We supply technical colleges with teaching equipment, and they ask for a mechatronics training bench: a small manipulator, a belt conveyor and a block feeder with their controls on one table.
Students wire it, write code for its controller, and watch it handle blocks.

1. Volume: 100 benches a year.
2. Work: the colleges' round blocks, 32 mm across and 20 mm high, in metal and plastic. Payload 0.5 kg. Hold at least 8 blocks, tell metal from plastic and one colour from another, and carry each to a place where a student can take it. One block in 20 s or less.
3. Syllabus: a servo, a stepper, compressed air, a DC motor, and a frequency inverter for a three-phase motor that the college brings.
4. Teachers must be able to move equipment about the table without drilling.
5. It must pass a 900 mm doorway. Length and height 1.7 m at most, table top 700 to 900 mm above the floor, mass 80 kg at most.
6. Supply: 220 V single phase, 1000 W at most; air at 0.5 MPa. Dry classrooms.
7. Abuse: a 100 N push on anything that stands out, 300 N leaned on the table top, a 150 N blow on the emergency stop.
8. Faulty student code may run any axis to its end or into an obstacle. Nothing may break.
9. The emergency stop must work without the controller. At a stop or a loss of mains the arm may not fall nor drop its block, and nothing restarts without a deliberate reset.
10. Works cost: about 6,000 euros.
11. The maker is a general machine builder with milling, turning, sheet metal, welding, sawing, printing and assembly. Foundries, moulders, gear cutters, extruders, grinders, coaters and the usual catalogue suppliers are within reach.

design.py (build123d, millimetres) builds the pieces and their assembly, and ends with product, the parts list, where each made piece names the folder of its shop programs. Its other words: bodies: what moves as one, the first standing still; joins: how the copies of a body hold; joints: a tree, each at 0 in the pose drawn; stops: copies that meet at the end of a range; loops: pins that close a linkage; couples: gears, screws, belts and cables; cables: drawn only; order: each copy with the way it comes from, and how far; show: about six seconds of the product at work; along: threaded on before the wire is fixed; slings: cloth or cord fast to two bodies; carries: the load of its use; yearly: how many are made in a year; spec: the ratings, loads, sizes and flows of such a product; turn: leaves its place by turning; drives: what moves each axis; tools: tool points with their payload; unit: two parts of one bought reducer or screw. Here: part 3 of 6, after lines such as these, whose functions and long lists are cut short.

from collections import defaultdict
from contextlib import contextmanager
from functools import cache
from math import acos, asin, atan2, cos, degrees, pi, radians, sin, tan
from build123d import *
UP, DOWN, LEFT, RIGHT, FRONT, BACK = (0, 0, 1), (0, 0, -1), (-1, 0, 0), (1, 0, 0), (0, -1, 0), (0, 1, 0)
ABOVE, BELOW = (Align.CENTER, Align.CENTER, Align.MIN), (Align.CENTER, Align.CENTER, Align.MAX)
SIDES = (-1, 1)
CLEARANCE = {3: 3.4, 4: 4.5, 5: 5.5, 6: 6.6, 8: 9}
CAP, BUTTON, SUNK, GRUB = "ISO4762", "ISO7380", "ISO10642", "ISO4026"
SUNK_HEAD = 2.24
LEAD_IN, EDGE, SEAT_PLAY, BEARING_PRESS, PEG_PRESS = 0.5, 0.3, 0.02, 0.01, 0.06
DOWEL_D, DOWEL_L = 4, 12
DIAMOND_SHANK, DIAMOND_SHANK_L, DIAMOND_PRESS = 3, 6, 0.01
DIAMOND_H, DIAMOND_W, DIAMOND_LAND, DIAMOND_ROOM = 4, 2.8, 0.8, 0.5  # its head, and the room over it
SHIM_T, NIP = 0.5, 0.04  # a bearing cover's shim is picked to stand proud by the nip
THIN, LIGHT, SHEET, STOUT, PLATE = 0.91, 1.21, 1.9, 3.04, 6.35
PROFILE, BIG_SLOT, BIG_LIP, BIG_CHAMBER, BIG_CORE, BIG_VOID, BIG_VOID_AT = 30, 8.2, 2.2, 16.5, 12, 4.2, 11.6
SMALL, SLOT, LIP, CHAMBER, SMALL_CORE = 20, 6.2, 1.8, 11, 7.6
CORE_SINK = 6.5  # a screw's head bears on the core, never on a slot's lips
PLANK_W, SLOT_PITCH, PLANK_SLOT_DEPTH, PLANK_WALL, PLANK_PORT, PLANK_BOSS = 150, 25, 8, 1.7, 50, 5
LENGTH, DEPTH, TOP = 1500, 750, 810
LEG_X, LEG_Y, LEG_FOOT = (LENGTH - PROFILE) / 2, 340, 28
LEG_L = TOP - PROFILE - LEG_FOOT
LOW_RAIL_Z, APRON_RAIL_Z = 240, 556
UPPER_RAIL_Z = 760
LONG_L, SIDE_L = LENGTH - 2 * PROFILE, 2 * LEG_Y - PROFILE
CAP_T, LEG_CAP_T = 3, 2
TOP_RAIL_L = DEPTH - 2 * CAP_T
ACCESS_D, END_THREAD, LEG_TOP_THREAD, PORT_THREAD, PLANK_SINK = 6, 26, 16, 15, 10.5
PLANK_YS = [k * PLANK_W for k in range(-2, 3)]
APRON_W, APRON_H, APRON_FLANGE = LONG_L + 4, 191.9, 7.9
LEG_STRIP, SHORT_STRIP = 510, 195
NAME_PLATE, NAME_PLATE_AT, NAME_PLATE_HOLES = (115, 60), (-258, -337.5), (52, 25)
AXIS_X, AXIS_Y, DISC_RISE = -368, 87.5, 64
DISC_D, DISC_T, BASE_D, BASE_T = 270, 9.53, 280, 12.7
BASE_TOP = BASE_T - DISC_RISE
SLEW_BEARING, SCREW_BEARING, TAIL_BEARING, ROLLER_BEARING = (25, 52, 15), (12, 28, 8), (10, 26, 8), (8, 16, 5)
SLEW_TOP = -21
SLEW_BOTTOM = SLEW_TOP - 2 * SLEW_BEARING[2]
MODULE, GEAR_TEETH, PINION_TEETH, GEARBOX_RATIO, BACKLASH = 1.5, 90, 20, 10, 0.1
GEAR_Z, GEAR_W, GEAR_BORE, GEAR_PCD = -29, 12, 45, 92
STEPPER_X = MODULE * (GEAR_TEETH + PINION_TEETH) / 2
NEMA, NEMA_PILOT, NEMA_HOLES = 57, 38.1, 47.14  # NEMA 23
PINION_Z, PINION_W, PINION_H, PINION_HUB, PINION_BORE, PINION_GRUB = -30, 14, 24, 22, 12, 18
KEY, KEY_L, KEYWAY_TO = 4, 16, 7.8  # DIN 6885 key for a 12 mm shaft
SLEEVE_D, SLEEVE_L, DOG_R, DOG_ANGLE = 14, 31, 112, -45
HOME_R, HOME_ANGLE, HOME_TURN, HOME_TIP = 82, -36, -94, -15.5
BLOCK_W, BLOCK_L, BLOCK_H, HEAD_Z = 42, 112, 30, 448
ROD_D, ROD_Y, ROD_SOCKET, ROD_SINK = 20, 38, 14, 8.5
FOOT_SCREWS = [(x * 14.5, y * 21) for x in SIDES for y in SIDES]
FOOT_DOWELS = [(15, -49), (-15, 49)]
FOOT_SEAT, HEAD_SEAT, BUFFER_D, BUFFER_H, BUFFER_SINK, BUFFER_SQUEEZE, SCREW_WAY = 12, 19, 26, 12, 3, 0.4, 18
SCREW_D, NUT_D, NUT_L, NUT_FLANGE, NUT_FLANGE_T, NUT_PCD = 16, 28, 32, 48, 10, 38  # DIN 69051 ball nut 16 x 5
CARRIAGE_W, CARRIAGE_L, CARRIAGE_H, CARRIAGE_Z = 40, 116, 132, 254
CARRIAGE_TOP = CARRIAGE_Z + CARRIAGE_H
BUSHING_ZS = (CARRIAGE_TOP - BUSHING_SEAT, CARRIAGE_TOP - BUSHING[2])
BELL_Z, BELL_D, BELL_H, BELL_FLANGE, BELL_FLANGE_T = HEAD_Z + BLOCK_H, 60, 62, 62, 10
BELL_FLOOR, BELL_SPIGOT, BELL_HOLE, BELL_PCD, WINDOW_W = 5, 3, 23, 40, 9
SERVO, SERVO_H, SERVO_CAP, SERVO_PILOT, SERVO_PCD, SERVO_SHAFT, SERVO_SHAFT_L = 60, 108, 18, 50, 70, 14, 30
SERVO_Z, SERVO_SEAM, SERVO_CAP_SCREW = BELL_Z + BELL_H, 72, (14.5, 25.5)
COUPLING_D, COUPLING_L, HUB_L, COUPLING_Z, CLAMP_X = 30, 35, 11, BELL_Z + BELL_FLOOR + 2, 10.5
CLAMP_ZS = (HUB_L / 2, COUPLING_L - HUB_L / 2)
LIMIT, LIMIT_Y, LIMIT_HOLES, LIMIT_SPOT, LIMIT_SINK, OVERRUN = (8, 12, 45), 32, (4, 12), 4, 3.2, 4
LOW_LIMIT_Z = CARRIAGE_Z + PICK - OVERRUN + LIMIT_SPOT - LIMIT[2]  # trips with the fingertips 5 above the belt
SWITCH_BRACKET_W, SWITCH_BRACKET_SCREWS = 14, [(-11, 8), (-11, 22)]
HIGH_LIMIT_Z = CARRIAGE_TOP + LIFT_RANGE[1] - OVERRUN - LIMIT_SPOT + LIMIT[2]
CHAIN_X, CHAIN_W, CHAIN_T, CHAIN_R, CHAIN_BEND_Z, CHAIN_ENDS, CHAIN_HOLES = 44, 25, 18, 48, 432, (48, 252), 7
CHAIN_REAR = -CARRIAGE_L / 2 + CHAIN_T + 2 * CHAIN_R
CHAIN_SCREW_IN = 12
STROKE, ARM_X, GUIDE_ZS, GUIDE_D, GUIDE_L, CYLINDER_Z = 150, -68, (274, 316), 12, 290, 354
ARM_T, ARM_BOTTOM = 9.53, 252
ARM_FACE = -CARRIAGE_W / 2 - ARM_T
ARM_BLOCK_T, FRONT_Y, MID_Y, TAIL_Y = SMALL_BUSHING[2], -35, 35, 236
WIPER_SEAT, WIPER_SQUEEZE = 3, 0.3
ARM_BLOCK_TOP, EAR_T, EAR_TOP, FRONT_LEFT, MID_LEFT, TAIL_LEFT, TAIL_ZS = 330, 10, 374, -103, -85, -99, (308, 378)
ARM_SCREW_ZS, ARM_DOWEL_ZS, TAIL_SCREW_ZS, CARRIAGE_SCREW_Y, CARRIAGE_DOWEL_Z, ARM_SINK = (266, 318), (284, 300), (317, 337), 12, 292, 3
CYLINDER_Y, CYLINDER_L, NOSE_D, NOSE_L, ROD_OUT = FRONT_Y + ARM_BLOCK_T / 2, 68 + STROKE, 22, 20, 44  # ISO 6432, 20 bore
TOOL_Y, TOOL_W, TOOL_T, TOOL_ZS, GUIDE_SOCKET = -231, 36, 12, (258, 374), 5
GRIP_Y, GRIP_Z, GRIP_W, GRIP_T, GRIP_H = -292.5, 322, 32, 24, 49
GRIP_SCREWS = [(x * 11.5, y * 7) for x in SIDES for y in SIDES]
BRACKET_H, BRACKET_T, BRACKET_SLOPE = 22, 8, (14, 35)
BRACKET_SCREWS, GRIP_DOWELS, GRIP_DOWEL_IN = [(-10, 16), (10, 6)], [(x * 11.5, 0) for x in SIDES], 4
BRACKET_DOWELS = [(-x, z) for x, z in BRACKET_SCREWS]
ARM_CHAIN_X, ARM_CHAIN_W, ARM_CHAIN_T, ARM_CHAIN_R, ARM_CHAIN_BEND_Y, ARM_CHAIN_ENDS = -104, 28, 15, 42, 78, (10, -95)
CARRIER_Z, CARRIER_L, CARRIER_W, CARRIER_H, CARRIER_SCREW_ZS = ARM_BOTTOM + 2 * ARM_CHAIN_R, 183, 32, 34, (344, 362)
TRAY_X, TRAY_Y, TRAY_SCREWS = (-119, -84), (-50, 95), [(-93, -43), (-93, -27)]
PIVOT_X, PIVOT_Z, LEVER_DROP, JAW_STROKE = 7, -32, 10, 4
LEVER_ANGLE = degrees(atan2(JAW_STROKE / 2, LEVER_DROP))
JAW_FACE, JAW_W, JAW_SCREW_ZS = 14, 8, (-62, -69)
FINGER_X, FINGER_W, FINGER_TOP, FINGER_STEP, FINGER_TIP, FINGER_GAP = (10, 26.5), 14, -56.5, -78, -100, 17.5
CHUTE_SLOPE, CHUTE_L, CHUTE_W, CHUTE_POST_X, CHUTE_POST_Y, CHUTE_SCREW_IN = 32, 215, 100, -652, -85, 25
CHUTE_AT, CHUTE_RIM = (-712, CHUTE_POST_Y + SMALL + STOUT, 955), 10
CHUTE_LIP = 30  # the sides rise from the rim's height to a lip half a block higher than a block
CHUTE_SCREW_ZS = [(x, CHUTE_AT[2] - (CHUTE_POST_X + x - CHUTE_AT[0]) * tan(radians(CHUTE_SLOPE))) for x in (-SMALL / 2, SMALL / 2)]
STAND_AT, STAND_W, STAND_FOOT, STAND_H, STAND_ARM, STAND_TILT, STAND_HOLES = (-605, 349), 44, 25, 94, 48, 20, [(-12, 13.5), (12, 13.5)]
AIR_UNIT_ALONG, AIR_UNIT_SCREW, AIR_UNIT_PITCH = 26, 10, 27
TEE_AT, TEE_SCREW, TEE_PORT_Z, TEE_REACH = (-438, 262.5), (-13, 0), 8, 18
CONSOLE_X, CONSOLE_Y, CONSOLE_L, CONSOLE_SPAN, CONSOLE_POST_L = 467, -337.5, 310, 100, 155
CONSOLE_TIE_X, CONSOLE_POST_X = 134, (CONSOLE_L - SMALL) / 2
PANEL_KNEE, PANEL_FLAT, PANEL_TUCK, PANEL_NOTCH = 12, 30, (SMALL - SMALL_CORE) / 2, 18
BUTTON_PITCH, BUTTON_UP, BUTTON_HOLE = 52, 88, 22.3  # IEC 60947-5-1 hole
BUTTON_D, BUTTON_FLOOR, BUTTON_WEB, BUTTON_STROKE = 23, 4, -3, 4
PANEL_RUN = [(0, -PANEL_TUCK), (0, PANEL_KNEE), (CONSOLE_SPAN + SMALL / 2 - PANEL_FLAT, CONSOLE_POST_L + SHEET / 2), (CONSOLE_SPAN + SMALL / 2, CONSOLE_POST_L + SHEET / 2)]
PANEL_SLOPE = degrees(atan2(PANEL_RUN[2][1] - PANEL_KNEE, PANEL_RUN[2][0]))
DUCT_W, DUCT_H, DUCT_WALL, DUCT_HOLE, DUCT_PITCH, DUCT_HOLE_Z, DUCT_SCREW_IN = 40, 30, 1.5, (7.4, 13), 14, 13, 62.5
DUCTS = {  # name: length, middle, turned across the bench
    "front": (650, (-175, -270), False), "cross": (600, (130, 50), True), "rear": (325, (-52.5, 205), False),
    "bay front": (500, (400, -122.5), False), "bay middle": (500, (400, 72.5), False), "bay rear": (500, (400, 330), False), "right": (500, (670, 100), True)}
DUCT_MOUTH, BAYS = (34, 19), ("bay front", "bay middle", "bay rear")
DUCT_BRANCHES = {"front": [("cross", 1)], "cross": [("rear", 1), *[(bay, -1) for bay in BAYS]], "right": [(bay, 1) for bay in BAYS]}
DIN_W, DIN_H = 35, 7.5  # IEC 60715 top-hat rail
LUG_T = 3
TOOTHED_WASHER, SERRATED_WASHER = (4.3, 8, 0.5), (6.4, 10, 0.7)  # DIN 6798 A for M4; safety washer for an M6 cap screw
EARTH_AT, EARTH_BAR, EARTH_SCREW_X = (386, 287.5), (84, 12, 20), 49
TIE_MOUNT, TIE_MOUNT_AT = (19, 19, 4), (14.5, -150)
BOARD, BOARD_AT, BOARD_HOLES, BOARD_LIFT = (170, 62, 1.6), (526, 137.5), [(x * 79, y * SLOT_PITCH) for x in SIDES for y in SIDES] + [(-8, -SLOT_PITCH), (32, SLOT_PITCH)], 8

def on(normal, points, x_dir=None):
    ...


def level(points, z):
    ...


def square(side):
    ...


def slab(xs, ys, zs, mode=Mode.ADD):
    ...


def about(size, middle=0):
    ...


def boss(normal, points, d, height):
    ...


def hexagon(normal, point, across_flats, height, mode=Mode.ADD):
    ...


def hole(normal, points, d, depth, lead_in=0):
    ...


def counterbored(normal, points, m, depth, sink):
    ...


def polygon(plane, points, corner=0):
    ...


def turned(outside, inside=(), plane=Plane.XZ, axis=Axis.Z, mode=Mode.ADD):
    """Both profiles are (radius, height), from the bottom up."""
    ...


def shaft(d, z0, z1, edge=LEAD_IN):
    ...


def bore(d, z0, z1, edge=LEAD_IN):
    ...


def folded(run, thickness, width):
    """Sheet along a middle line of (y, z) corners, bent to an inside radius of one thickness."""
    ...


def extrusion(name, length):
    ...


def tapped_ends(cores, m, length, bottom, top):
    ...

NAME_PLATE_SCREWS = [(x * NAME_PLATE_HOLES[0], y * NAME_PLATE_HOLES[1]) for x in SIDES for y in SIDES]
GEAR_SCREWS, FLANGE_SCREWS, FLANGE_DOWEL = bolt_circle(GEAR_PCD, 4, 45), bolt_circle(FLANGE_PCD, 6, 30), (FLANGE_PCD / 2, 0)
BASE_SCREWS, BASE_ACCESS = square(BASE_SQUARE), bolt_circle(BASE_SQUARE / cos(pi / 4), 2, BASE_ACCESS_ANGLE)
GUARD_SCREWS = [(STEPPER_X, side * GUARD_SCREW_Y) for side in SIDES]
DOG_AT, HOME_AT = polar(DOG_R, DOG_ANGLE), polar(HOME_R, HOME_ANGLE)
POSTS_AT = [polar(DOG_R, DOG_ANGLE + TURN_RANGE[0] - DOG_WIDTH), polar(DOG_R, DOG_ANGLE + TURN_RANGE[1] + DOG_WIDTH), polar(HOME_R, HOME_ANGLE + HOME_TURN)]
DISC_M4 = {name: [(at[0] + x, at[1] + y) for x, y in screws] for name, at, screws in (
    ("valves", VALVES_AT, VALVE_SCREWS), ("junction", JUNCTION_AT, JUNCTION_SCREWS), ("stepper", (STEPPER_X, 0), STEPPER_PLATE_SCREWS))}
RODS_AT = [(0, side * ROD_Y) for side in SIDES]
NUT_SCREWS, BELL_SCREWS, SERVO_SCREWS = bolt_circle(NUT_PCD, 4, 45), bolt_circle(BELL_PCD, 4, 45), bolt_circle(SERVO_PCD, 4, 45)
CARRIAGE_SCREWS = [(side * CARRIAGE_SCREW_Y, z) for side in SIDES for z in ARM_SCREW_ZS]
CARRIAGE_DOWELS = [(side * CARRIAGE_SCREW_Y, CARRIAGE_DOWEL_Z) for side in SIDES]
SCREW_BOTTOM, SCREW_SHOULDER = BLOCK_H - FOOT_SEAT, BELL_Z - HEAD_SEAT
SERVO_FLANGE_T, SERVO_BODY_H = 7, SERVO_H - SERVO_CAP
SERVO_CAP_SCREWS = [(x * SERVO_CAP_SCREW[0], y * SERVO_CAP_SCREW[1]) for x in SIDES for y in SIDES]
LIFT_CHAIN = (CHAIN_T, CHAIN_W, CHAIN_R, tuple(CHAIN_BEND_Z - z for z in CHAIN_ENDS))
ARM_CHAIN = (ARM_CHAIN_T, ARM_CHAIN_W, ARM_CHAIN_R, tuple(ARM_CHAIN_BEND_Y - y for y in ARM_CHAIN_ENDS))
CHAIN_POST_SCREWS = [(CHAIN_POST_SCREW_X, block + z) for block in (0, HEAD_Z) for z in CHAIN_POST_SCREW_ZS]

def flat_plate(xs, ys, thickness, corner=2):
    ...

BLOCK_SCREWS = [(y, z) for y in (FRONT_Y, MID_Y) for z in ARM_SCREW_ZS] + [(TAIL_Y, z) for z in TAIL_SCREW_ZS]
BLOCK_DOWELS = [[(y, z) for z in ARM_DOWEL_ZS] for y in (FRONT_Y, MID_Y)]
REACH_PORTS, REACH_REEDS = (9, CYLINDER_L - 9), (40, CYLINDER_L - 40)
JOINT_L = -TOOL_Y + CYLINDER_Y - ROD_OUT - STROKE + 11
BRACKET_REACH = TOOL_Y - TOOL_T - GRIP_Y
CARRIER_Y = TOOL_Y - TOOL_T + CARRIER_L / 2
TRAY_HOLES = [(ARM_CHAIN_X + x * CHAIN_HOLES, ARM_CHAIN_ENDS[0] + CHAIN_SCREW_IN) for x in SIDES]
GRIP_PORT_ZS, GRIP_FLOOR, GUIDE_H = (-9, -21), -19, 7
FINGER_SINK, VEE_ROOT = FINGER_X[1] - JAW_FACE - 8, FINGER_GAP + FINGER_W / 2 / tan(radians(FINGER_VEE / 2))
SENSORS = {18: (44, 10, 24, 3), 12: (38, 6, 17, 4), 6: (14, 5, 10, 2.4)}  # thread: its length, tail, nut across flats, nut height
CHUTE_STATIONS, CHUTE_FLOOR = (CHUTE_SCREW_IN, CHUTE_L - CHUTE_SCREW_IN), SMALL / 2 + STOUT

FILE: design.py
@cache
def make_chute_side():
    """Origin on the rail's middle line, at its upper end; one piece serves both sides."""
    outline = [(0, -SMALL / 2), (CHUTE_L, -SMALL / 2), (CHUTE_L, CHUTE_FLOOR + CHUTE_LIP), (0, CHUTE_FLOOR + CHUTE_RIM)]
    with BuildPart() as side:
        extrude(polygon(Plane.XY, outline, 2), STOUT, dir=UP)
        hole(UP, [(x, 0, STOUT) for x in CHUTE_STATIONS], CLEARANCE[4], STOUT)
        hole(UP, [((CHUTE_POST_X + x - CHUTE_AT[0]) / cos(radians(CHUTE_SLOPE)), 0, STOUT) for x, _ in CHUTE_SCREW_ZS], CLEARANCE[5], STOUT)
    return side.part


# ---------------------------------------------------------------- air unit

STAND_RUN = [(STAND_FOOT, STOUT / 2), (0, STOUT / 2), (0, STAND_H), (-STAND_ARM * cos(radians(STAND_TILT)), STAND_H - STAND_ARM * sin(radians(STAND_TILT)))]
STAND_SEAT = Pos(0, 0, STAND_H) * Rot(STAND_TILT, 0, 0) * Pos(0, -AIR_UNIT_ALONG, STOUT / 2)


@cache
def make_air_stand():
    with BuildPart() as stand:
        folded(STAND_RUN, STOUT, STAND_W)
        hole(UP, level(STAND_HOLES, STOUT), CLEARANCE[5], STOUT)
        with Locations(STAND_SEAT):
            hole(UP, [(0, side * AIR_UNIT_SCREW, 0) for side in SIDES], CLEARANCE[4], STOUT)
    return stand.part


@cache
def make_air_unit():
    """Filter-regulator and lubricator, lying on their backs with the bowls toward -y."""
    with BuildPart() as unit:
        for side in SIDES:
            slab(about(40, side * AIR_UNIT_PITCH), about(34), (0, 40))
        fillet(unit.edges().filter_by(Axis.Y), 8)
        slab(about(34), about(34), (0, 28))
        boss(BACK, [(-AIR_UNIT_PITCH, 17, 20)], 30, 36)
        boss(BACK, [(AIR_UNIT_PITCH, 17, 20)], 30, 12)
        boss(BACK, [(AIR_UNIT_PITCH, 29, 20)], 14, 12)
        boss(UP, [(-AIR_UNIT_PITCH, 0, 40)], 44, 24)
        hole(UP, [(-AIR_UNIT_PITCH, 0, 64)], 38, 3)
        boss(LEFT, [(-47, 0, 20)], 11, 30)
        boss(LEFT, [(-47, 0, 20), (-66, 0, 20)], 15, 8)
        hole(LEFT, [(-77, 0, 20)], 5, 124)
        hole(UP, [(0, side * AIR_UNIT_SCREW, 28) for side in SIDES], CLEARANCE[4], 28)
    return unit.part


@cache
def make_gauge_dial():
    with BuildPart() as dial:
        Cylinder(19, 1.5, align=ABOVE)
        with Locations((0, 0, 1.5)):
            with PolarLocations(15.5, 11, -45, 270, endpoint=True):
                Box(4, 0.8, 0.6, mode=Mode.SUBTRACT)
            Box(22, 1.6, 1.6, rotation=(0, 0, 50))
    return dial.part


@cache
def make_bowl_ring():
    with BuildPart() as ring:
        turned(shaft(40, 0, 9), [(17, 0), (17, 9)])
    return ring.part


@cache
def make_bowl():
    with BuildPart() as bowl:
        turned([(18, 9), (18, 66), (15, 76), (5, 82), (5, 90)], [(16, 9), (16, 65), (13, 74), (0, 79), (0, 90)])
    return bowl.part


@cache
def make_hand_valve():
    """Inlet at the origin, outlet toward +x."""
    with BuildPart() as valve:
        boss(RIGHT, [(0, 0, 0)], 12, 47)
        boss(RIGHT, [(8, 0, 0)], 18, 30)
        boss(UP, [(21, 0, 0)], 17, 16)
        slab(about(5, 21), about(22), (16, 25))
        hole(RIGHT, [(47, 0, 0)], 4, 47)
    return valve.part


@cache
def make_tube_tee():
    """Air comes in from above, and leaves toward +x and +y."""
    with BuildPart() as tee:
        slab(about(14), about(14), (0, TEE_PORT_Z + 7))
        slab((TEE_SCREW[0] - 6, 0), about(14), (0, LUG_T))
        hole(UP, level([TEE_SCREW], LUG_T), CLEARANCE[4], LUG_T)
        for normal in (UP, RIGHT, BACK):
            boss(normal, [(0, 0, TEE_PORT_Z)], 12, TEE_REACH)
        for normal in (UP, RIGHT, BACK):
            hole(normal, [Vector(0, 0, TEE_PORT_Z) + Vector(normal) * TEE_REACH], 6.1, TEE_REACH + 3.5)
    return tee.part


# ---------------------------------------------------------------- console


@cache
def make_console_rail():
    """Holes along y take the ties' screws; those along x take the posts' or the table's."""
    with BuildPart() as rail:
        extrusion("20 x 20", CONSOLE_L)
        counterbored(BACK, [(0, SMALL / 2, CONSOLE_L / 2 + side * CONSOLE_TIE_X) for side in SIDES], 5, SMALL, CORE_SINK)
        counterbored(RIGHT, [(SMALL / 2, 0, CONSOLE_L / 2 + side * CONSOLE_POST_X) for side in SIDES], 5, SMALL, CORE_SINK)
    return rail.part


CONSOLE_TIE_L = CONSOLE_SPAN - SMALL


@cache
def make_console_tie():
    with BuildPart() as tie:
        extrusion("20 x 20", CONSOLE_TIE_L)
        tapped_ends([(0, 0)], 5, CONSOLE_TIE_L, PORT_THREAD, PORT_THREAD)
    return tie.part


@cache
def make_console_post():
    with BuildPart() as console_post:
        extrusion("20 x 20", CONSOLE_POST_L)
        tapped_ends([(0, 0)], 5, CONSOLE_POST_L, PORT_THREAD, PORT_THREAD)
    return console_post.part


PANEL_FACE = Pos(0, 0, PANEL_KNEE) * Rot(PANEL_SLOPE, 0, 0) * Pos(0, BUTTON_UP, SHEET / 2)
BUTTON_XS = [k * BUTTON_PITCH for k in range(-2, 3)]


@cache
def make_console_panel():
    """Its lower lip stands on the floor of the front rail's slot, clear of the table screws."""
    with BuildPart() as panel:
        folded(PANEL_RUN, SHEET, CONSOLE_L)
        for side in SIDES:
            slab((side * (CONSOLE_L / 2 - PANEL_NOTCH), side * CONSOLE_L / 2), about(SMALL), (-PANEL_TUCK, 1), Mode.SUBTRACT)
        hole(UP, [(side * CONSOLE_POST_X, CONSOLE_SPAN, CONSOLE_POST_L + SHEET) for side in SIDES], CLEARANCE[5], SHEET)
        with Locations(PANEL_FACE):
            hole(UP, [(x, 0, 0) for x in BUTTON_XS], BUTTON_HOLE, SHEET)
    return panel.part


LEGEND_T = 1.5


@cache
def make_legend_holder():
    with BuildPart() as holder:
        with BuildSketch():
            Circle(17)
            with Locations((0, 15.5)):
                RectangleRounded(34, 35, 2)
            Circle(BUTTON_HOLE / 2, mode=Mode.SUBTRACT)
        extrude(amount=LEGEND_T)
        slab(about(30), (16, 31), (0.5, 1.1), Mode.SUBTRACT)
        slab(about(28), (17, 30), (0.5, LEGEND_T), Mode.SUBTRACT)
    return holder.part


@cache
def make_legend_card():
    with BuildPart() as card:
        slab(about(30), (16, 31), (0.5, 1.1))
    return card.part


@cache
def make_button_bezel():
    # the spring inside it and the mushroom's latch are left out
    inside = [(7, -14), (7, BUTTON_WEB), (4.05, BUTTON_WEB), (4.05, BUTTON_FLOOR), (BUTTON_D / 2 + 0.1, BUTTON_FLOOR), (BUTTON_D / 2 + 0.1, 13)]
    with BuildPart() as bezel:
        turned([(11, -14), (11, LEGEND_T), (14.5, LEGEND_T), (14.5, 9), (13, 13)], inside)
    return bezel.part


PLUNGER = [(6, BUTTON_WEB - 2), (6, BUTTON_WEB), (4, BUTTON_WEB), (4, BUTTON_FLOOR + BUTTON_STROKE), (BUTTON_D / 2, BUTTON_FLOOR + BUTTON_STROKE)]


@cache
def make_button_cap():
    with BuildPart() as cap:
        turned(PLUNGER + [(BUTTON_D / 2, 13.5), (10.5, 14.5)])
    return cap.part


@cache
def make_mushroom():
    with BuildPart() as mushroom:
        turned(PLUNGER + [(BUTTON_D / 2, 19), (20, 20), (20, 28), (17, 31), (9, 32.5)])
    return mushroom.part


@cache
def make_contact_block():
    """With the ring nut that holds the button."""
    with BuildPart() as block:
        boss(DOWN, [(0, 0, -SHEET)], 30, 14)
        slab(about(22), about(36), (-44, -SHEET - 14))
        hole(UP, [(0, 0, -SHEET)], 22, 13)
    return block.part


# ---------------------------------------------------------------- ducts and controls


def duct_holes(length):
    count = int(length // DUCT_PITCH) - 1
    return [(k - (count - 1) / 2) * DUCT_PITCH for k in range(count)]


DUCT_NECK = DUCT_H - 6

@cache
def make_duct(name):
    """The lid's barbs catch under the beads at the top of its walls; a wall is broken out where another duct meets it."""
    (length, middle, across), w = DUCTS[name], DUCT_W / 2
    half = [(w, 0), (w, DUCT_NECK - 1), (w - 1.6, DUCT_NECK), (w - 1.6, DUCT_NECK + 2.5), (w - 1.1, DUCT_NECK + 2.5), (w - 1.1, DUCT_H - 1.2), (w - 2.8, DUCT_H - 1.2), (w - 2.8, DUCT_NECK - 1), (w - DUCT_WALL, DUCT_NECK - 2), (w - DUCT_WALL, DUCT_WALL)]
    with BuildPart() as duct:
        extrude(polygon(Plane.YZ, half + [(-y, z) for y, z in half[::-1]]), length / 2, both=True)
        with BuildSketch(Plane.XZ):
            with Locations(*[(x, DUCT_HOLE_Z) for x in duct_holes(length)]):
                SlotOverall(DUCT_HOLE[1], DUCT_HOLE[0], rotation=90)
        extrude(amount=DUCT_W, both=True, mode=Mode.SUBTRACT)
        with BuildSketch():
            with Locations(*[(side * (length / 2 - DUCT_SCREW_IN), 0) for side in SIDES]):
                SlotCenterToCenter(SLOT_PITCH - 4, CLEARANCE[4], rotation=90)
        extrude(amount=DUCT_WALL, mode=Mode.SUBTRACT)
        for branch, side in DUCT_BRANCHES.get(name, []):
            slab(about(DUCT_MOUTH[0], DUCTS[branch][1][across] - middle[across]), (0, side * w), (DUCT_WALL, DUCT_WALL + DUCT_MOUTH[1]), Mode.SUBTRACT)
    return duct.part


@cache
def make_duct_lid(length):
    w = DUCT_W / 2
    half = [(w - 0.5, DUCT_H), (w, DUCT_H - 0.5), (w, DUCT_NECK + 0.5), (w - 1.1, DUCT_NECK + 0.5), (w - 1.55, DUCT_NECK + 2.5), (w - 1.1, DUCT_NECK + 2.5), (w - 1.1, DUCT_H - 1.2)]
    with BuildPart() as lid:
        extrude(polygon(Plane.YZ, half + [(-y, z) for y, z in half[::-1]]), length / 2, both=True)
    return lid.part


@cache
def make_mounting_rail(length):
    half = [(13.5, 0), (13.5, DIN_H - 1), (DIN_W / 2, DIN_H - 1), (DIN_W / 2, DIN_H), (12.5, DIN_H), (12.5, 1)]
    with BuildPart() as rail:
        extrude(polygon(Plane.YZ, half + [(-y, z) for y, z in half[::-1]]), length / 2, both=True)
        hole(UP, [(side * (length / 2 - 7), 0, 1) for side in SIDES], CLEARANCE[4], 1)
    return rail.part


def rail_case(width, depth, height):
    """A case whose two latches snap under the top-hat rail's flanges."""
    edge, root = DIN_W / 2, DIN_H + 14
    latch = [(edge, root), (edge, DIN_H - 1), (edge - 0.6, DIN_H - 1), (edge, DIN_H - 3), (edge + 1.2, DIN_H - 3), (edge + 1.2, root)]
    slab(about(width), about(depth), (DIN_H, height))
    for side in SIDES:
        slab(about(width), (side * (edge - 0.8), side * (edge + 2.8)), (DIN_H, root), Mode.SUBTRACT)
        extrude(polygon(Plane.YZ, [(side * y, z) for y, z in latch]), width / 2, both=True)


def lugged_case(width, length, height, screws):
    """A case along y with a lug for an M4 screw at each end."""
    slab(about(width), about(length), (0, height))
    slab(about(width), about(screws + 14), (0, LUG_T))
    hole(UP, [(0, side * screws / 2, LUG_T) for side in SIDES], CLEARANCE[4], LUG_T)


def vents(normal, points, size):
    with Locations(*on(normal, points, RIGHT if normal[0] == 0 else BACK)):
        Box(*size, 3, mode=Mode.SUBTRACT)


PLC, SUPPLY, SERVO_DRIVE, INVERTER, DC_CONTROL, DRIVER = (196, 90, 83), (100, 106, 43, 125), (44, 152, 186, 175), (68, 102, 140, 125), (28, 102, 122, 125), (30, 96, 76, 118)


@cache
def make_plc():
    with BuildPart() as plc:
        rail_case(*PLC)
        for side in SIDES:
            slab(about(PLC[0] - 16), (side * 33, side * 46), (46, 68), Mode.SUBTRACT)
        vents(UP, [(x, y, PLC[2]) for x in range(-70, 50, 7) for y in (-14, 14)], (3, 4))
        vents(UP, [(0, y, PLC[2]) for y in (-22, 22)], (PLC[0], 1))
        vents(UP, [(70, 0, PLC[2])], (34, 30))
    return plc.part


@cache
def make_terminal_strip(poles, pitch, depth, height):
    """Screws on top, wire entries toward -y."""
    xs = [(k - (poles - 1) / 2) * pitch for k in range(poles)]
    with BuildPart() as strip:
        Box(poles * pitch + 2, depth, height, align=ABOVE)
        hole(UP, [(x, 0, height) for x in xs], 0.55 * pitch, 2)
        vents(FRONT, [(x, -depth / 2, height / 2) for x in xs], (0.55 * pitch, 0.3 * height))
    return strip.part


@cache
def make_power_supply():
    with BuildPart() as supply:
        lugged_case(*SUPPLY)
        vents(UP, [(0, y, SUPPLY[2]) for y in range(-40, 41, 8)], (80, 2.5))
    return supply.part


@cache
def make_servo_drive():
    width, length, height, _ = SERVO_DRIVE
    with BuildPart() as drive:
        lugged_case(*SERVO_DRIVE)
        vents(LEFT, [(-width / 2, -55, z) for z in range(40, 70, 6)], (26, 2.5))
        vents(FRONT, [(x, -length / 2, z) for x in range(-15, 16, 6) for z in (135, 150)], (3, 10))
        vents(LEFT, [(-width / 2, y, height - 26) for y in (-55, 55)], (12, 3))
        vents(UP, [(-10, 52, height)], (14, 26))
        slab((2, 20), (5, 55), (height, height + 42))
        slab((4, 18), (-40, -8), (height, height + 26))
        boss(UP, [(11, 30, height + 42)], 14, 12)
    return drive.part


DRIVE_PLUGS = [(0, -14, 88), (180, 14, 50)]


@cache
def make_drive_plug():
    with BuildPart() as plug:
        Box(16, 10, 40, align=ABOVE)
        vents(FRONT, [(0, -5, z) for z in (8, 20, 32)], (10, 6))
    return plug.part


@cache
def make_inverter():
    with BuildPart() as inverter:
        lugged_case(*INVERTER)
        vents(UP, [(0, 18, INVERTER[2])], (44, 40))
        slab(about(INVERTER[0]), (-INVERTER[1] / 2, -INVERTER[1] / 2 + 14), (INVERTER[2] - 18, INVERTER[2]), Mode.SUBTRACT)
        vents(FRONT, [(x, -INVERTER[1] / 2, 70) for x in range(-24, 25, 8)], (3, 50))
    return inverter.part


@cache
def make_finned_unit(width, length, height, screws):
    with BuildPart() as unit:
        lugged_case(width, length, height, screws)
        for side, normal in zip(SIDES, (LEFT, RIGHT)):
            vents(normal, [(side * width / 2, y, height / 2) for y in range(-36, 37, 9)], (4, height - 24))
    return unit.part


@cache
def make_rail_unit(width, height):
    """A modular unit with terminal shoulders and a raised front."""
    with BuildPart() as unit:
        rail_case(width, 80, height - 22)
        slab(about(width), about(44), (height - 22, height))
        hole(UP, [(x * width / 4, y * 31, height - 22) for x in SIDES for y in SIDES], min(6, 0.3 * width), 4)
        vents(UP, [(0, 0, height)], (0.7 * width, 20))
    return unit.part


TERMINALS = (200, 50, 38)


@cache
def make_terminal_row():
    with BuildPart() as row:
        rail_case(*TERMINALS)
        vents(UP, [(x, 0, TERMINALS[2]) for x in range(-92, 93, 8)], (0.8, TERMINALS[1]))
        hole(UP, [(x, y * 11, TERMINALS[2]) for x in range(-96, 97, 8) for y in SIDES], 4, 5)
    return row.part


@cache
def make_sensor_board():
    with BuildPart() as board:
        Box(*BOARD, align=ABOVE)
        hole(UP, level(BOARD_HOLES, BOARD[2]), 4.3, BOARD[2])
    return board.part


EARTH_WAYS, EARTH_SCREWS = [(k - 2.5) * DUCT_PITCH for k in range(6)], [(side * EARTH_SCREW_X, 0) for side in SIDES]


@cache
def make_earth_bar():
    """Its screws bond the table through their slot nuts, whose serrations pierce the anodising."""
    length, width, height = EARTH_BAR
    with BuildPart() as bar:
        Box(*EARTH_BAR, align=ABOVE)
        slab(about(2 * EARTH_SCREW_X + width), about(width), (0, LUG_T))
        hole(UP, level(EARTH_SCREWS, LUG_T), CLEARANCE[4], LUG_T)
        hole(UP, [(x, 0, height) for x in EARTH_WAYS], 6, 2)
    return bar.part


@cache
def make_toothed_washer(bore_d, outside, thickness):
    # its teeth are drawn pressed flat
    with BuildPart() as washer:
        Cylinder(outside / 2, thickness, align=ABOVE)
        Hole(bore_d / 2)
        with PolarLocations(outside / 2, 11):
            Box(2, 0.4, 3 * thickness, mode=Mode.SUBTRACT)
    return washer.part


@cache
def make_spacer():
    with BuildPart() as spacer:
        Cylinder(4.5, BOARD_LIFT, align=ABOVE)
        Hole(2.15)
    return spacer.part


@cache
def make_tie_mount():
    width, length, height = TIE_MOUNT
    with BuildPart() as mount:
        flat_plate(about(width), about(length), 1)
        slab(about(width / 2), about(length / 2), (0, height))
        slab(about(4), about(length), (1, height - 1), Mode.SUBTRACT)
    return mount.part


@cache
def make_shim(bore_d, outside):
    with BuildPart() as shim:
        Cylinder(outside / 2 - 0.05, SHIM_T, align=ABOVE)
        Hole(bore_d / 2 + 0.05)
    return shim.part


# ---------------------------------------------------------------- standard parts


@cache
def make_screw(standard, m, length):
    head = {CAP: [({3: 5.5, 4: 7, 5: 8.5, 6: 10, 8: 13}[m] / 2 - edge, z) for edge, z in ((0, 0), (0, 0.9 * m), (0.08 * m, m))],
            BUTTON: [({3: 5.7, 4: 7.6, 5: 9.5, 6: 10.5, 8: 14}[m] / 2 * part, z * m) for part, z in ((1, 0), (1, 0.08), (0.9, 0.22), (0.45, 0.55))],
            SUNK: [(SUNK_HEAD * m / 2, 0)], GRUB: []}[standard]
    neck = -(SUNK_HEAD - 1) * m / 2 if standard == SUNK else 0
    top = head[-1][1] if head else 0
    with BuildPart() as screw:
        turned([(0.4 * m, -length), (m / 2, 0.1 * m - length), (m / 2, neck), *head])
        hexagon(DOWN, (0, 0, top), {CAP: 0.78, GRUB: 0.5}.get(standard, 0.62) * m, 0.42 * m, Mode.SUBTRACT)
    return screw.part


@cache
def make_nut(m, across_flats, height):
    with BuildPart() as nut:
        hexagon(UP, (0, 0, 0), across_flats, height)
        turned(shaft(1.16 * across_flats, 0, height, 0.08 * across_flats), mode=Mode.INTERSECT)
        hole(UP, [(0, 0, height)], m, height)
    return nut.part


@cache
def make_slot_nut(m, sprung=False):
    """A hammer nut for 6 mm slots that run along x; the profile's face lies at z = 0. Two square corners stop it after a quarter turn."""
    with BuildPart() as nut:
        turned([(3.2, -LIP - 3.2), (5.2, -LIP - 1.2), (5.2, -LIP)])
        slab(about(6), about(CHAMBER), (-SMALL, 0), Mode.INTERSECT)
        for side in SIDES:
            slab((0, -side * 3), (0, side * 5.2), (-LIP - 1.2, -LIP))
        hole(UP, [(0, 0, 0)], m, SMALL)
        if sprung:  # the coil that stands on the slot's floor and keeps the nut against the lips is drawn as a sleeve
            turned([(2.95, -PLANK_SLOT_DEPTH), (2.95, -LIP - 3.2)], [(2.6, -PLANK_SLOT_DEPTH), (2.6, -LIP - 3.2)])
    return nut.part


@cache
def make_dowel():
    # an m6 pin, 0.004 to 0.012 over its reamed hole, is drawn at size
    with BuildPart() as dowel:
        turned(shaft(DOWEL_D, 0, DOWEL_L, 0.4))
    return dowel.part


@cache
def make_diamond_pin():
    """Pressed in up to its head, which bears on two lands, at +y and -y, and lets its hole lie 0.045 off either way along x."""
    shank, head = DIAMOND_SHANK + DIAMOND_PRESS, DOWEL_D - SEAT_PLAY
    side = [(DIAMOND_LAND / 2, -head / 2), (DIAMOND_W / 2, 0), (DIAMOND_LAND / 2, head / 2)]
    with BuildPart() as pin:
        turned(shaft(shank, -DIAMOND_SHANK_L, 0, 0.4)[:2] + [(shank / 2, 0), (head / 2, 0)] + shaft(head, 0, DIAMOND_H)[2:])
        with BuildSketch():
            Circle(DOWEL_D)
            Polygon(*side, *[(-x, -y) for x, y in side], align=None, mode=Mode.SUBTRACT)
        extrude(amount=DIAMOND_H, mode=Mode.SUBTRACT)
    return pin.part


def raceway(bore_d, outside, width, gap=0):
    """The inner ring's outside, with the groove that the balls run in."""
    split, groove = (bore_d + 0.32 * (outside - bore_d)) / 2 + gap, 0.05 * (outside - bore_d)
    return [(split, 0.4), (split, 0.3 * width), (split - groove, 0.4 * width), (split - groove, 0.6 * width), (split, 0.7 * width), (split, width - 0.4)]


@cache
def make_inner_ring(bore_d, outside, width):
    track = raceway(bore_d, outside, width)
    with BuildPart() as ring:
        turned([(track[0][0], 0), *track[1:-1], (track[0][0], width)], bore(bore_d, 0, width, 0.3))
    return ring.part


@cache
def make_outer_ring(bore_d, outside, width):
    """With its balls and seals, which stand back from both faces."""
    land = outside / 2 - 0.14 * (outside - bore_d)
    with BuildPart() as ring:
        turned(shaft(outside, 0, width, 0.3), [(land, 0), (land, 0.4), *raceway(bore_d, outside, width, 0.03), (land, width - 0.4), (land, width)])
    return ring.part


# ---------------------------------------------------------------- where each copy stands, in the order of assembly
# Every screw and nut on the manipulator, the gears and the feeder is set with medium threadlocker, which isn't listed as a join
# Only the set screw that bears on the magazine tube goes in dry, or the tube would craze

PLACES, BODIES, JOINS, SCREW_KINDS, ORDER = defaultdict(list), defaultdict(list), [], {}, []
OPEN_STEPS = [ORDER]
WORLD, TABLE = Location(), Pos(0, 0, TOP)
TURNTABLE = Pos(AXIS_X, AXIS_Y, TOP + DISC_RISE)
GRIPPER = TURNTABLE * Pos(ARM_X, GRIP_Y, GRIP_Z)


def spot(frame, *point):
    return [round(v, 3) for v in (frame * Pos(*point)).position]


def way(frame, direction):
    return [round(v, 6) for v in (frame * Pos(*direction)).position - frame.position]


def copy_of(piece, place, body="frame"):
    PLACES[piece].append(place)
    BODIES[body].append(f"{piece}-{len(PLACES[piece])}")
    return BODIES[body][-1]


def step(copies, direction=UP, travel=60, **how):
    OPEN_STEPS[-1].append({"put": list(copies), **(how if {"path", "in_place"} & set(how) else {"from": list(direction), "travel": travel, **how})})
    return copies


def fit(piece, places, direction=UP, travel=60, body="frame", **how):
    """Copies of one piece that go in at one step."""
    return step([copy_of(piece, place, body) for place in (places if isinstance(places, list) else [places])], direction, travel, **how)


def unit(parts, direction=UP, travel=60, body="frame"):
    """The parts of a bought unit, as (piece, place) or (piece, place, body)."""
    return step([copy_of(part[0], part[1], part[2] if len(part) > 2 else body) for part in parts], direction, travel)


@contextmanager
def group(name, direction=UP, travel=100, **how):
    OPEN_STEPS.append([])
    yield
    steps = OPEN_STEPS.pop()
    OPEN_STEPS[-1].append({"group": name, "steps": steps})
    step([f"@{name}"], direction, travel, **how)


def join(copies, other, kind):
    JOINS.extend([copy, other, kind] for copy in copies)


def screws(standard, m, length, frame, normal, points, body="frame", sunk=0):
    name = f"{ {CAP: 'Cap', BUTTON: 'Button', SUNK: 'Countersunk', GRUB: 'Set'}[standard]} screw M{m}x{length}"
    SCREW_KINDS[name] = (standard, m, length)
    return fit(name, [frame * place for place in on(normal, points)], way(frame, normal), length + sunk + 4, body)


def slot_nuts(m, frame, normal, points, along=RIGHT, kind="Hammer nut"):
    """Each drops into its slot and turns a quarter. The table's deep slots take sprung ones."""
    for place, point in zip(on(normal, points, along), points):
        fit(f"{kind} M{m}", frame * place, way(frame, normal), 10, turn={"at": spot(frame, *point), "axis": way(frame, normal), "angle": 90})


@contextmanager
def bolted_down(frame, points, m, length, grip):
    slot_nuts(m, WORLD, UP, [spot(frame, x, y, 0) for x, y in points], kind="Slot nut")
    yield
    screws(BUTTON, m, length, frame, UP, level(points, grip))


def dowels(frame, normal, points, pressed_in, body, proud=DOWEL_L / 2):
    """One round dowel, or a pair: the second is then a diamond pin, with its lands square to the line between the two."""
    line = Vector(points[1]) - Vector(points[0]) if points[1:] else None
    for piece, place, rise in zip(("Dowel", "Diamond pin"), on(normal, points, line), (proud - DOWEL_L, 0)):
        join(fit(piece, frame * place * Pos(0, 0, rise), way(frame, normal), 15, body), pressed_in, "press")


def bearing(name, place, direction, travel, inner_body, outer_body):
    return unit([(f"{name} inner ring", place, inner_body), (f"{name} outer ring", place, outer_body)], direction, travel)


def lying(origin, along, x_dir):
    return Location(Plane(origin, x_dir=x_dir, z_dir=along))


def sideways(side):
    return (side, 0, 0)


# Bench: each rail carries a button screw in either end, whose head slides into the slot of the next profile
def long_rail(y, z):
    fit("Long rail", lying((-LONG_L / 2, y, z), RIGHT, BACK))
    for side in SIDES:
        screws(BUTTON, 8, 20, WORLD, sideways(side), [(side * (LONG_L / 2 + BIG_LIP), y, z)])


LEGS = [(x * LEG_X, y * LEG_Y) for x in SIDES for y in SIDES]
with group("leg frame"):
    long_rail(0, LOW_RAIL_Z)
    fit("Side rail", [lying((x * LEG_X, -SIDE_L / 2, LOW_RAIL_Z), BACK, RIGHT) for x in SIDES], BACK, SIDE_L / 2 + 20)
    for side in SIDES:
        screws(BUTTON, 8, 20, WORLD, (0, side, 0), [(x * LEG_X, side * (SIDE_L / 2 + BIG_LIP), LOW_RAIL_Z) for x in SIDES])
    fit("Leg", [Pos(x, y, LEG_FOOT) for x, y in LEGS], UP, LOW_RAIL_Z + 20)
    for y, name in ((-LEG_Y, "front"), (LEG_Y, "rear")):
        with group(f"{name} apron rail", UP, TOP - APRON_RAIL_Z):
            long_rail(y, APRON_RAIL_Z)
        if y < 0:
            fit("Apron", Pos(0, y - APRON_FLANGE / 2, APRON_RAIL_Z + BIG_CORE / 2), UP, TOP - APRON_RAIL_Z)
        with group(f"{name} upper rail", UP, 60):
            long_rail(y, UPPER_RAIL_Z)
    fit("Leg cap", [Pos(x, y, LEG_FOOT - LEG_CAP_T) for x, y in LEGS], DOWN, 20)
    for k, (x, y) in enumerate(LEGS):
        with group(f"foot {k + 1}", DOWN, 30):
            fit("Foot", Pos(x, y, 0))
            fit("Nut M8", Pos(x, y, LEG_FOOT - LEG_CAP_T - 6.8), UP, 35)
screws(BUTTON, 8, 16, WORLD, UP, level(LEGS, TOP - PROFILE + BIG_LIP))
for side in SIDES:
    rail, = fit("Top rail", lying((side * LEG_X, -side * TOP_RAIL_L / 2, TOP - PROFILE / 2), (0, side, 0), sideways(side)), BACK, DEPTH)
    for end in SIDES:
        join(fit("End cap 30", lying((side * LEG_X, end * TOP_RAIL_L / 2, TOP - PROFILE / 2), (0, end, 0), RIGHT), (0, end, 0), 15), rail, "press")
for y in PLANK_YS:
    fit("Plank", lying((-LONG_L / 2, y, TOP - PROFILE / 2), RIGHT, BACK))
    for side in SIDES:
        ports = on(sideways(side), [(side * (LENGTH / 2 - PLANK_SINK), y + port * PLANK_PORT, TOP - PROFILE / 2) for port in SIDES])
        fit("Serrated washer", ports, sideways(side), PLANK_SINK + 4)
        screws(CAP, 6, 35, WORLD, sideways(side), [spot(port, 0, 0, SERRATED_WASHER[2]) for port in ports])


def strip(length, profile, middle, outward, along):
    join(fit(f"Slot strip {length}", lying(Vector(middle) + Vector(outward) * (PROFILE / 2), along, outward), outward, 10), profile, "snap")


for k, side in enumerate(SIDES):
    for outward in (UP, sideways(side)):
        strip(SIDE_L, f"Side rail-{k + 1}", (side * LEG_X, 0, LOW_RAIL_Z), outward, BACK)
        strip(TOP_RAIL_L, f"Top rail-{k + 1}", (side * LEG_X, 0, TOP - PROFILE / 2), outward, BACK)
for k, (x, y) in enumerate(LEGS):
    out_x, out_y, leg = x // LEG_X, y // LEG_Y, f"Leg-{k + 1}"
    strip(TOP_RAIL_L, leg, (x, y, LEG_FOOT + LEG_L / 2), (out_x, 0, 0), UP)
    strip(TOP_RAIL_L, leg, (x, y, LEG_FOOT + LEG_L / 2), (0, out_y, 0), UP)
    strip(LEG_STRIP, leg, (x, y, LEG_FOOT + 2 + LEG_STRIP / 2), (-out_x, 0, 0), UP)
    strip(LEG_STRIP, leg, (x, y, LOW_RAIL_Z + PROFILE / 2 + 2 + LEG_STRIP / 2), (0, -out_y, 0), UP)
    strip(SHORT_STRIP, leg, (x, y, LEG_FOOT + 1 + SHORT_STRIP / 2), (0, -out_y, 0), UP)
strip(LONG_L - 2, "Long rail-1", (0, 0, LOW_RAIL_Z), UP, RIGHT)
strip(LONG_L - 2, "Long rail-2", (0, -LEG_Y, APRON_RAIL_Z), FRONT, RIGHT)
with bolted_down(TABLE * Pos(*NAME_PLATE_AT), NAME_PLATE_SCREWS, 4, 6, THIN):
    fit("Name plate", TABLE * Pos(*NAME_PLATE_AT))

# Turntable
with bolted_down(TABLE * Pos(AXIS_X, AXIS_Y), BASE_SCREWS, 5, 20, BASE_T):
    fit("Base plate", TABLE * Pos(AXIS_X, AXIS_Y))
with group("spindle unit"):
    fit("Bearing housing", TURNTABLE * Pos(0, 0, BASE_TOP))
    slew_rings = [bearing("Spindle bearing", TURNTABLE * Pos(0, 0, SLEW_BOTTOM + k * SLEW_BEARING[2]), UP, 40, "turntable", "frame") for k in range(2)]
    fit("Spindle shim", TURNTABLE * Pos(0, 0, SLEW_TOP), UP, 20)
    fit("Fixed gear", TURNTABLE * Pos(0, 0, GEAR_Z))
    with group("pinned spindle", UP, 70):
        fit("Spindle", TURNTABLE * Pos(0, 0, -DISC_T), body="turntable")
        dowels(TURNTABLE, UP, level([FLANGE_DOWEL], -DISC_T), "Spindle-1", "turntable")
    fit("Spindle nut", TURNTABLE * Pos(0, 0, SLEW_BOTTOM), DOWN, 20, "turntable")
for inner, outer in slew_rings:
    join([inner], "Spindle-1", "press")
    join([outer], "Bearing housing-1", "press")
screws(CAP, 6, 45, TURNTABLE, UP, level(GEAR_SCREWS, GEAR_Z + GEAR_W))
fit("Stop sleeve", [TURNTABLE * Pos(x, y, BASE_TOP) for x, y in POSTS_AT])
screws(BUTTON, 6, 40, TURNTABLE, UP, level(POSTS_AT, BASE_TOP + SLEEVE_L))


def barrel_sensor(name, d, face, into, wall, body="frame"):
    """face: the sensor's place; it sticks out so far through a wall of that thickness, and is held between nuts."""
    outward = way(face, UP)
    with group(name.lower(), outward, 30):
        fit(name, face, body=body)
        fit(f"Sensor nut M{d}", face * Pos(0, 0, into + wall), way(face, DOWN), 30, body)
    fit(f"Sensor nut M{d}", face * Pos(0, 0, into - SENSORS[d][3]), way(face, DOWN), into + 2, body)


with group("disc", UP, 80):
    fit("Disc", TURNTABLE, body="turntable")
    dowels(TURNTABLE, UP, level(FOOT_DOWELS, 0), "Disc-1", "turntable")
    fit("Pinion guard", TURNTABLE * Pos(0, 0, -DISC_T), DOWN, 20, "turntable")
    screws(SUNK, 4, 20, TURNTABLE, UP, level(GUARD_SCREWS, 0), "turntable")
    DOG, = fit("Stop sleeve", TURNTABLE * Pos(*DOG_AT, -DISC_T - SLEEVE_L), DOWN, 20, "turntable")
    screws(BUTTON, 6, 40, TURNTABLE, DOWN, level([DOG_AT], -DISC_T - SLEEVE_L), "turntable")
    barrel_sensor("Home sensor", 12, TURNTABLE * Pos(*HOME_AT, HOME_TIP), -DISC_T - HOME_TIP, DISC_T, "turntable")
screws(SUNK, 5, 16, TURNTABLE, UP, level(FLANGE_SCREWS, 0), "turntable")

# Lift
COUPLING, SERVO_FACE = TURNTABLE * Pos(0, 0, COUPLING_Z), TURNTABLE * Pos(0, 0, SERVO_Z)
LOW_LIMIT, HIGH_LIMIT = TURNTABLE * Pos(BLOCK_W / 2, -LIMIT_Y, LOW_LIMIT_Z), TURNTABLE * Pos(BLOCK_W / 2, LIMIT_Y, HIGH_LIMIT_Z) * Rot(180, 0, 0)
with group("column foot", UP, 40):
    fit("Foot block", TURNTABLE, body="turntable")
    _, outer = bearing("Tail bearing", TURNTABLE * Pos(0, 0, SCREW_BOTTOM), UP, 25, "lift screw", "turntable")
    join([outer] + fit("Buffer", TURNTABLE * Pos(0, 0, BLOCK_H - BUFFER_SINK), UP, 20, "turntable"), "Foot block-1", "press")
    fit("Lift rod", [TURNTABLE * Pos(x, y, BLOCK_H - ROD_SOCKET) for x, y in RODS_AT], UP, 30, "turntable")
    screws(CAP, 8, 20, TURNTABLE, DOWN, level(RODS_AT, ROD_SINK), "turntable")
screws(CAP, 5, 30, TURNTABLE, UP, level(FOOT_SCREWS, BLOCK_H - 8), "turntable")
with group("lift unit", UP, 240):
    fit("Carriage", TURNTABLE * Pos(0, 0, CARRIAGE_Z), body="carriage")
    for z in BUSHING_ZS:
        join(fit("Lift bushing", [TURNTABLE * Pos(x, y, z) for x, y in RODS_AT], UP, CARRIAGE_TOP - z + 10, "carriage"), "Carriage-1", "glue")
    unit([("Ball screw", TURNTABLE, "lift screw"), ("Ball nut", TURNTABLE * Pos(0, 0, CARRIAGE_TOP), "carriage")], UP, CARRIAGE_TOP)
    screws(CAP, 5, 20, TURNTABLE, UP, level(NUT_SCREWS, CARRIAGE_TOP + NUT_FLANGE_T), "carriage")
    # The head goes onto the journal by a sleeve on the inner rings, while the screw's tail stands on the anvil
    with group("column head", UP, 80):
        fit("Head block", TURNTABLE * Pos(0, 0, HEAD_Z), body="turntable")
        for k in range(2):
            inner, outer = bearing("Screw bearing", TURNTABLE * Pos(0, 0, SCREW_SHOULDER + k * SCREW_BEARING[2]), UP, 50, "lift screw", "turntable")
            join([inner], "Ball screw-1", "press")
            join([outer], "Head block-1", "press")
        join(fit("Buffer", TURNTABLE * Pos(0, 0, HEAD_Z + BUFFER_SINK - BUFFER_H), DOWN, 20, "turntable"), "Head block-1", "press")
screws(CAP, 8, 20, TURNTABLE, UP, level(RODS_AT, BELL_Z - ROD_SINK), "turntable")
fit("Screw shim", TURNTABLE * Pos(0, 0, BELL_Z - BELL_SPIGOT), UP, 30, "turntable")
fit("Journal nut", TURNTABLE * Pos(0, 0, BELL_Z - BELL_SPIGOT) * Rot(180, 0, 0), UP, 30, "lift screw")
fit("Coupling housing", TURNTABLE * Pos(0, 0, BELL_Z), UP, 40, "turntable")
screws(CAP, 4, 16, TURNTABLE, UP, level(BELL_SCREWS, BELL_Z + BELL_FLOOR), "turntable")
unit([(piece, COUPLING) for piece in ("Screw hub", "Coupling spider", "Motor hub")], UP, 70, "lift screw")
unit([(piece, SERVO_FACE) for piece in ("Servo stator", "Servo brake", "Servo encoder")] + [("Servo rotor", SERVO_FACE, "lift screw")]
     + [("Encoder screw", SERVO_FACE * Pos(x, y, SERVO_H - 3)) for x, y in SERVO_CAP_SCREWS], UP, 50, "turntable")
screws(CAP, 5, 16, SERVO_FACE, UP, level(SERVO_SCREWS, SERVO_FLANGE_T), "turntable")
screws(CAP, 3, 12, COUPLING, BACK, [(CLAMP_X, 4, z) for z in CLAMP_ZS], "lift screw")
join(["Screw hub-1"], "Ball screw-1", "clamp")
join(["Motor hub-1"], "Servo rotor-1", "clamp")
BRACKET_FACE = BLOCK_W / 2 + LIMIT[0]
with group("lower limit switch", RIGHT, 15):
    fit("Switch bracket", TURNTABLE * lying((BRACKET_FACE, 0, 0), RIGHT, BACK), body="turntable")
    fit("Limit switch", LOW_LIMIT, LEFT, 15, "turntable")
    screws(CAP, 3, 12, LOW_LIMIT, LEFT, [(LIMIT_SINK, 0, z) for z in LIMIT_HOLES], "turntable")
    fit("Nut M3", [LOW_LIMIT * place for place in on(RIGHT, [(LIMIT[0] + STOUT, 0, z) for z in LIMIT_HOLES])], RIGHT, 8, "turntable")
    fit("Spacer", [TURNTABLE * place for place in on(RIGHT, [(BLOCK_W / 2, y, z) for y, z in SWITCH_BRACKET_SCREWS])], LEFT, 15, "turntable")
screws(BUTTON, 3, 16, TURNTABLE, RIGHT, [(BRACKET_FACE + STOUT, y, z) for y, z in SWITCH_BRACKET_SCREWS], "turntable")
fit("Limit switch", HIGH_LIMIT, RIGHT, 15, "turntable")
screws(BUTTON, 3, 12, HIGH_LIMIT, RIGHT, [(LIMIT[0], 0, z) for z in LIMIT_HOLES], "turntable")

# Turn drive: it drops into mesh from above
STEPPER = TURNTABLE * Pos(STEPPER_X, 0)
PINION = STEPPER * Rot(0, 0, 180 / PINION_TEETH)
with group("geared stepper", UP, 50):
    unit([(piece, STEPPER) for piece in ("Gearbox case", "Gearbox flange", "Stepper stator", "Stepper cap")]
         + [("Gearbox output", PINION, "pinion"), ("Stepper rotor", STEPPER, "stepper rotor")], body="turntable")
    fit("Stepper plate", STEPPER, DOWN, 40, "turntable")
    screws(SUNK, 4, 12, STEPPER, DOWN, level(square(NEMA_HOLES), 0), "turntable")
    fit("Key", PINION * Pos(PINION_BORE / 2 - 2.5 + KEY / 2, 0, PINION_Z + PINION_H / 2), way(PINION, RIGHT), 10, "pinion")
    fit("Pinion", PINION * Pos(0, 0, PINION_Z), DOWN, 40, "pinion")
    screws(GRUB, 4, 5, PINION, BACK, [(0, PINION_BORE / 2 + 5, PINION_Z + PINION_GRUB)], "pinion")
screws(BUTTON, 4, 12, TURNTABLE, UP, level(DISC_M4["stepper"], STOUT), "turntable")

# Reach
ARM = TURNTABLE * Pos(ARM_X, 0)
REACH_CYLINDER = ARM * lying((0, CYLINDER_Y, CYLINDER_Z), BACK, LEFT)
with group("arm frame", LEFT, 40):
    fit("Arm plate", TURNTABLE * Pos(-CARRIAGE_W / 2, 0, ARM_BOTTOM), body="carriage")
    dowels(TURNTABLE, RIGHT, [(-CARRIAGE_W / 2, y, z) for y, z in CARRIAGE_DOWELS], "Arm plate-1", "carriage")
    for pair in BLOCK_DOWELS:
        dowels(TURNTABLE, LEFT, [(ARM_FACE, y, z) for y, z in pair], "Arm plate-1", "carriage")
    for block, y, set_back in (("Front block", FRONT_Y, (0, WIPER_SEAT)), ("Mid block", MID_Y, (0, 0))):
        with group(block.lower(), LEFT, 20):
            fit(block, ARM * Pos(0, y, ARM_BOTTOM), body="carriage")
            join(fit("Reach bushing", [ARM * lying((0, y - ARM_BLOCK_T / 2 + back, z), BACK, RIGHT) for z, back in zip(GUIDE_ZS, set_back)], FRONT, 40, "carriage"), f"{block}-1", "glue")
    screws(SUNK, 5, 20, TURNTABLE, RIGHT, [(-CARRIAGE_W / 2, y, z) for y, z in BLOCK_SCREWS if y != TAIL_Y], "carriage")
    with group("reach cylinder", BACK, STROKE + 60):
        unit([("Reach cylinder", REACH_CYLINDER, "carriage"), ("Reach piston", REACH_CYLINDER, "arm")])
        fit("Reach throttle", [REACH_CYLINDER * lying((0, 13.5, z), BACK, x_dir) for z, x_dir in zip(REACH_PORTS, (LEFT, DOWN))], UP, 15, "carriage")
        join(fit("Reach reed switch", [REACH_CYLINDER * Pos(0, 0, z) for z in REACH_REEDS], UP, 25, "carriage"), "Reach cylinder-1", "snap")
    fit("Nose nut", REACH_CYLINDER * Pos(0, 0, -EAR_T - 8), FRONT, STROKE + 60, "carriage")
    fit("Tail block", ARM * Pos(0, TAIL_Y, ARM_BOTTOM), BACK, 40, "carriage")
    screws(SUNK, 5, 20, TURNTABLE, RIGHT, [(-CARRIAGE_W / 2, TAIL_Y, z) for z in TAIL_SCREW_ZS], "carriage")
screws(CAP, 5, 16, TURNTABLE, LEFT, [(ARM_FACE + ARM_SINK, y, z) for y, z in CARRIAGE_SCREWS], "carriage")
join(fit("Rod wiper", ARM * lying((0, FRONT_Y - ARM_BLOCK_T / 2, GUIDE_ZS[1]), FRONT, RIGHT), FRONT, 10, "carriage"), "Front block-1", "press")

fit("Thin nut M8", ARM * lying((0, TOOL_Y + JOINT_L, CYLINDER_Z), BACK, RIGHT), FRONT, 20, "arm")
fit("Floating joint", ARM * lying((0, TOOL_Y, CYLINDER_Z), BACK, RIGHT), FRONT, 20, "arm")
with group("tool plate", FRONT, GUIDE_L + 10):
    fit("Tool plate", ARM * Pos(0, TOOL_Y, TOOL_ZS[0]), body="arm")
    fit("Reach rod", [ARM * lying((0, TOOL_Y - GUIDE_SOCKET, z), BACK, RIGHT) for z in GUIDE_ZS], BACK, 15, "arm")
    screws(BUTTON, 6, 20, ARM, FRONT, [(0, TOOL_Y - TOOL_T, z) for z in GUIDE_ZS], "arm")
    dowels(GRIPPER, FRONT, [(x, BRACKET_REACH, z) for x, z in BRACKET_DOWELS], "Tool plate-1", "arm")
    with group("gripper bracket", FRONT, 20):
        fit("Gripper bracket", GRIPPER, body="arm")
        dowels(GRIPPER, DOWN, level(GRIP_DOWELS, 0), "Gripper bracket-1", "arm", GRIP_DOWEL_IN)
    screws(CAP, 4, 20, GRIPPER, BACK, [(x, BRACKET_REACH + TOOL_T, z) for x, z in BRACKET_SCREWS], "arm")
fit("Thin nut M8", ARM * lying((0, TOOL_Y - TOOL_T, CYLINDER_Z), FRONT, RIGHT), FRONT, 12, "arm")
HANDS = (("right", GRIPPER), ("left", GRIPPER * Rot(0, 0, 180)))
unit([(piece, GRIPPER) for piece in ("Gripper body", "Gripper plug", "Gripper guide")] + [("Gripper piston", GRIPPER, "gripper piston")]
     + [part for hand, frame in HANDS for part in (("Gripper pin", frame * Pos(PIVOT_X, 0, PIVOT_Z)), ("Gripper jaw", frame, f"{hand} jaw"),
                                                   ("Gripper lever", frame * Pos(PIVOT_X, 0, PIVOT_Z) * Rot(0, -LEVER_ANGLE, 0), f"{hand} lever"))], DOWN, 20, "arm")
screws(CAP, 3, 16, GRIPPER, UP, level(GRIP_SCREWS, BRACKET_T), "arm")
fit("Small throttle", [GRIPPER * lying((GRIP_W / 2, 0, z), RIGHT, x_dir) for z, x_dir in zip(GRIP_PORT_ZS, (UP, BACK))], RIGHT, 15, "arm")
for hand, frame in HANDS:
    fit("Finger", frame, way(frame, RIGHT), 15, f"{hand} jaw")
    screws(CAP, 3, 12, frame, RIGHT, [(FINGER_X[1] - FINGER_SINK, 0, z) for z in JAW_SCREW_ZS], f"{hand} jaw")


# Cable chains, valves and junction box
def chain(name, place, sizes, end_turn, bodies, direction, travel):
    _, _, radius, runs = sizes
    ends = [(f"{name} end", place * Pos(0, side * radius, -run) * Rot(0, 0, turn), body) for side, run, turn, body in zip((1, -1), runs, (0, end_turn), bodies)]
    links, *brackets = unit([(name, place), *ends], direction, travel, bodies[0])
    join(brackets[1:], links, "snap")


fit("Chain tray", TURNTABLE * Pos(ARM_CHAIN_X, 0, ARM_BOTTOM - SHEET), DOWN, 15, "carriage")
screws(BUTTON, 3, 8, TURNTABLE, DOWN, level(TRAY_SCREWS, ARM_BOTTOM - SHEET), "carriage")
fit("Chain carrier", ARM * Pos(-TOOL_W / 2, CARRIER_Y, CARRIER_Z - SHEET) * Rot(0, 0, 90), LEFT, 15, "arm")
screws(BUTTON, 4, 8, ARM, LEFT, [(-TOOL_W / 2 - SHEET, TOOL_Y - TOOL_T / 2, z) for z in CARRIER_SCREW_ZS], "arm")
ARM_CHAIN_AT = TURNTABLE * Pos(ARM_CHAIN_X, ARM_CHAIN_BEND_Y, ARM_BOTTOM + ARM_CHAIN_T / 2 + ARM_CHAIN_R) * Rot(-90, 0, 0)
chain("Reach chain", ARM_CHAIN_AT, ARM_CHAIN, 0, ("carriage", "arm"), LEFT, 50)
screws(BUTTON, 3, 6, TURNTABLE, DOWN, level(TRAY_HOLES, ARM_BOTTOM - SHEET), "carriage")
screws(BUTTON, 3, 6, TURNTABLE, DOWN, [(ARM_CHAIN_X + x * CHAIN_HOLES, ARM_CHAIN_ENDS[1] + CHAIN_SCREW_IN, CARRIER_Z - SHEET) for x in SIDES], "arm")
LIFT_CHAIN_AT = TURNTABLE * Pos(CHAIN_X, CHAIN_REAR - CHAIN_T / 2 - CHAIN_R, CHAIN_BEND_Z)
POST_REAR = CHAIN_REAR + PLATE
fit("Chain post", TURNTABLE * lying((0, POST_REAR, 0), FRONT, RIGHT), BACK, 30, "turntable")
screws(BUTTON, 4, 16, TURNTABLE, BACK, [(x, POST_REAR, z) for x, z in CHAIN_POST_SCREWS], "turntable")
chain("Lift chain", LIFT_CHAIN_AT, LIFT_CHAIN, 180, ("turntable", "carriage"), RIGHT, 40)
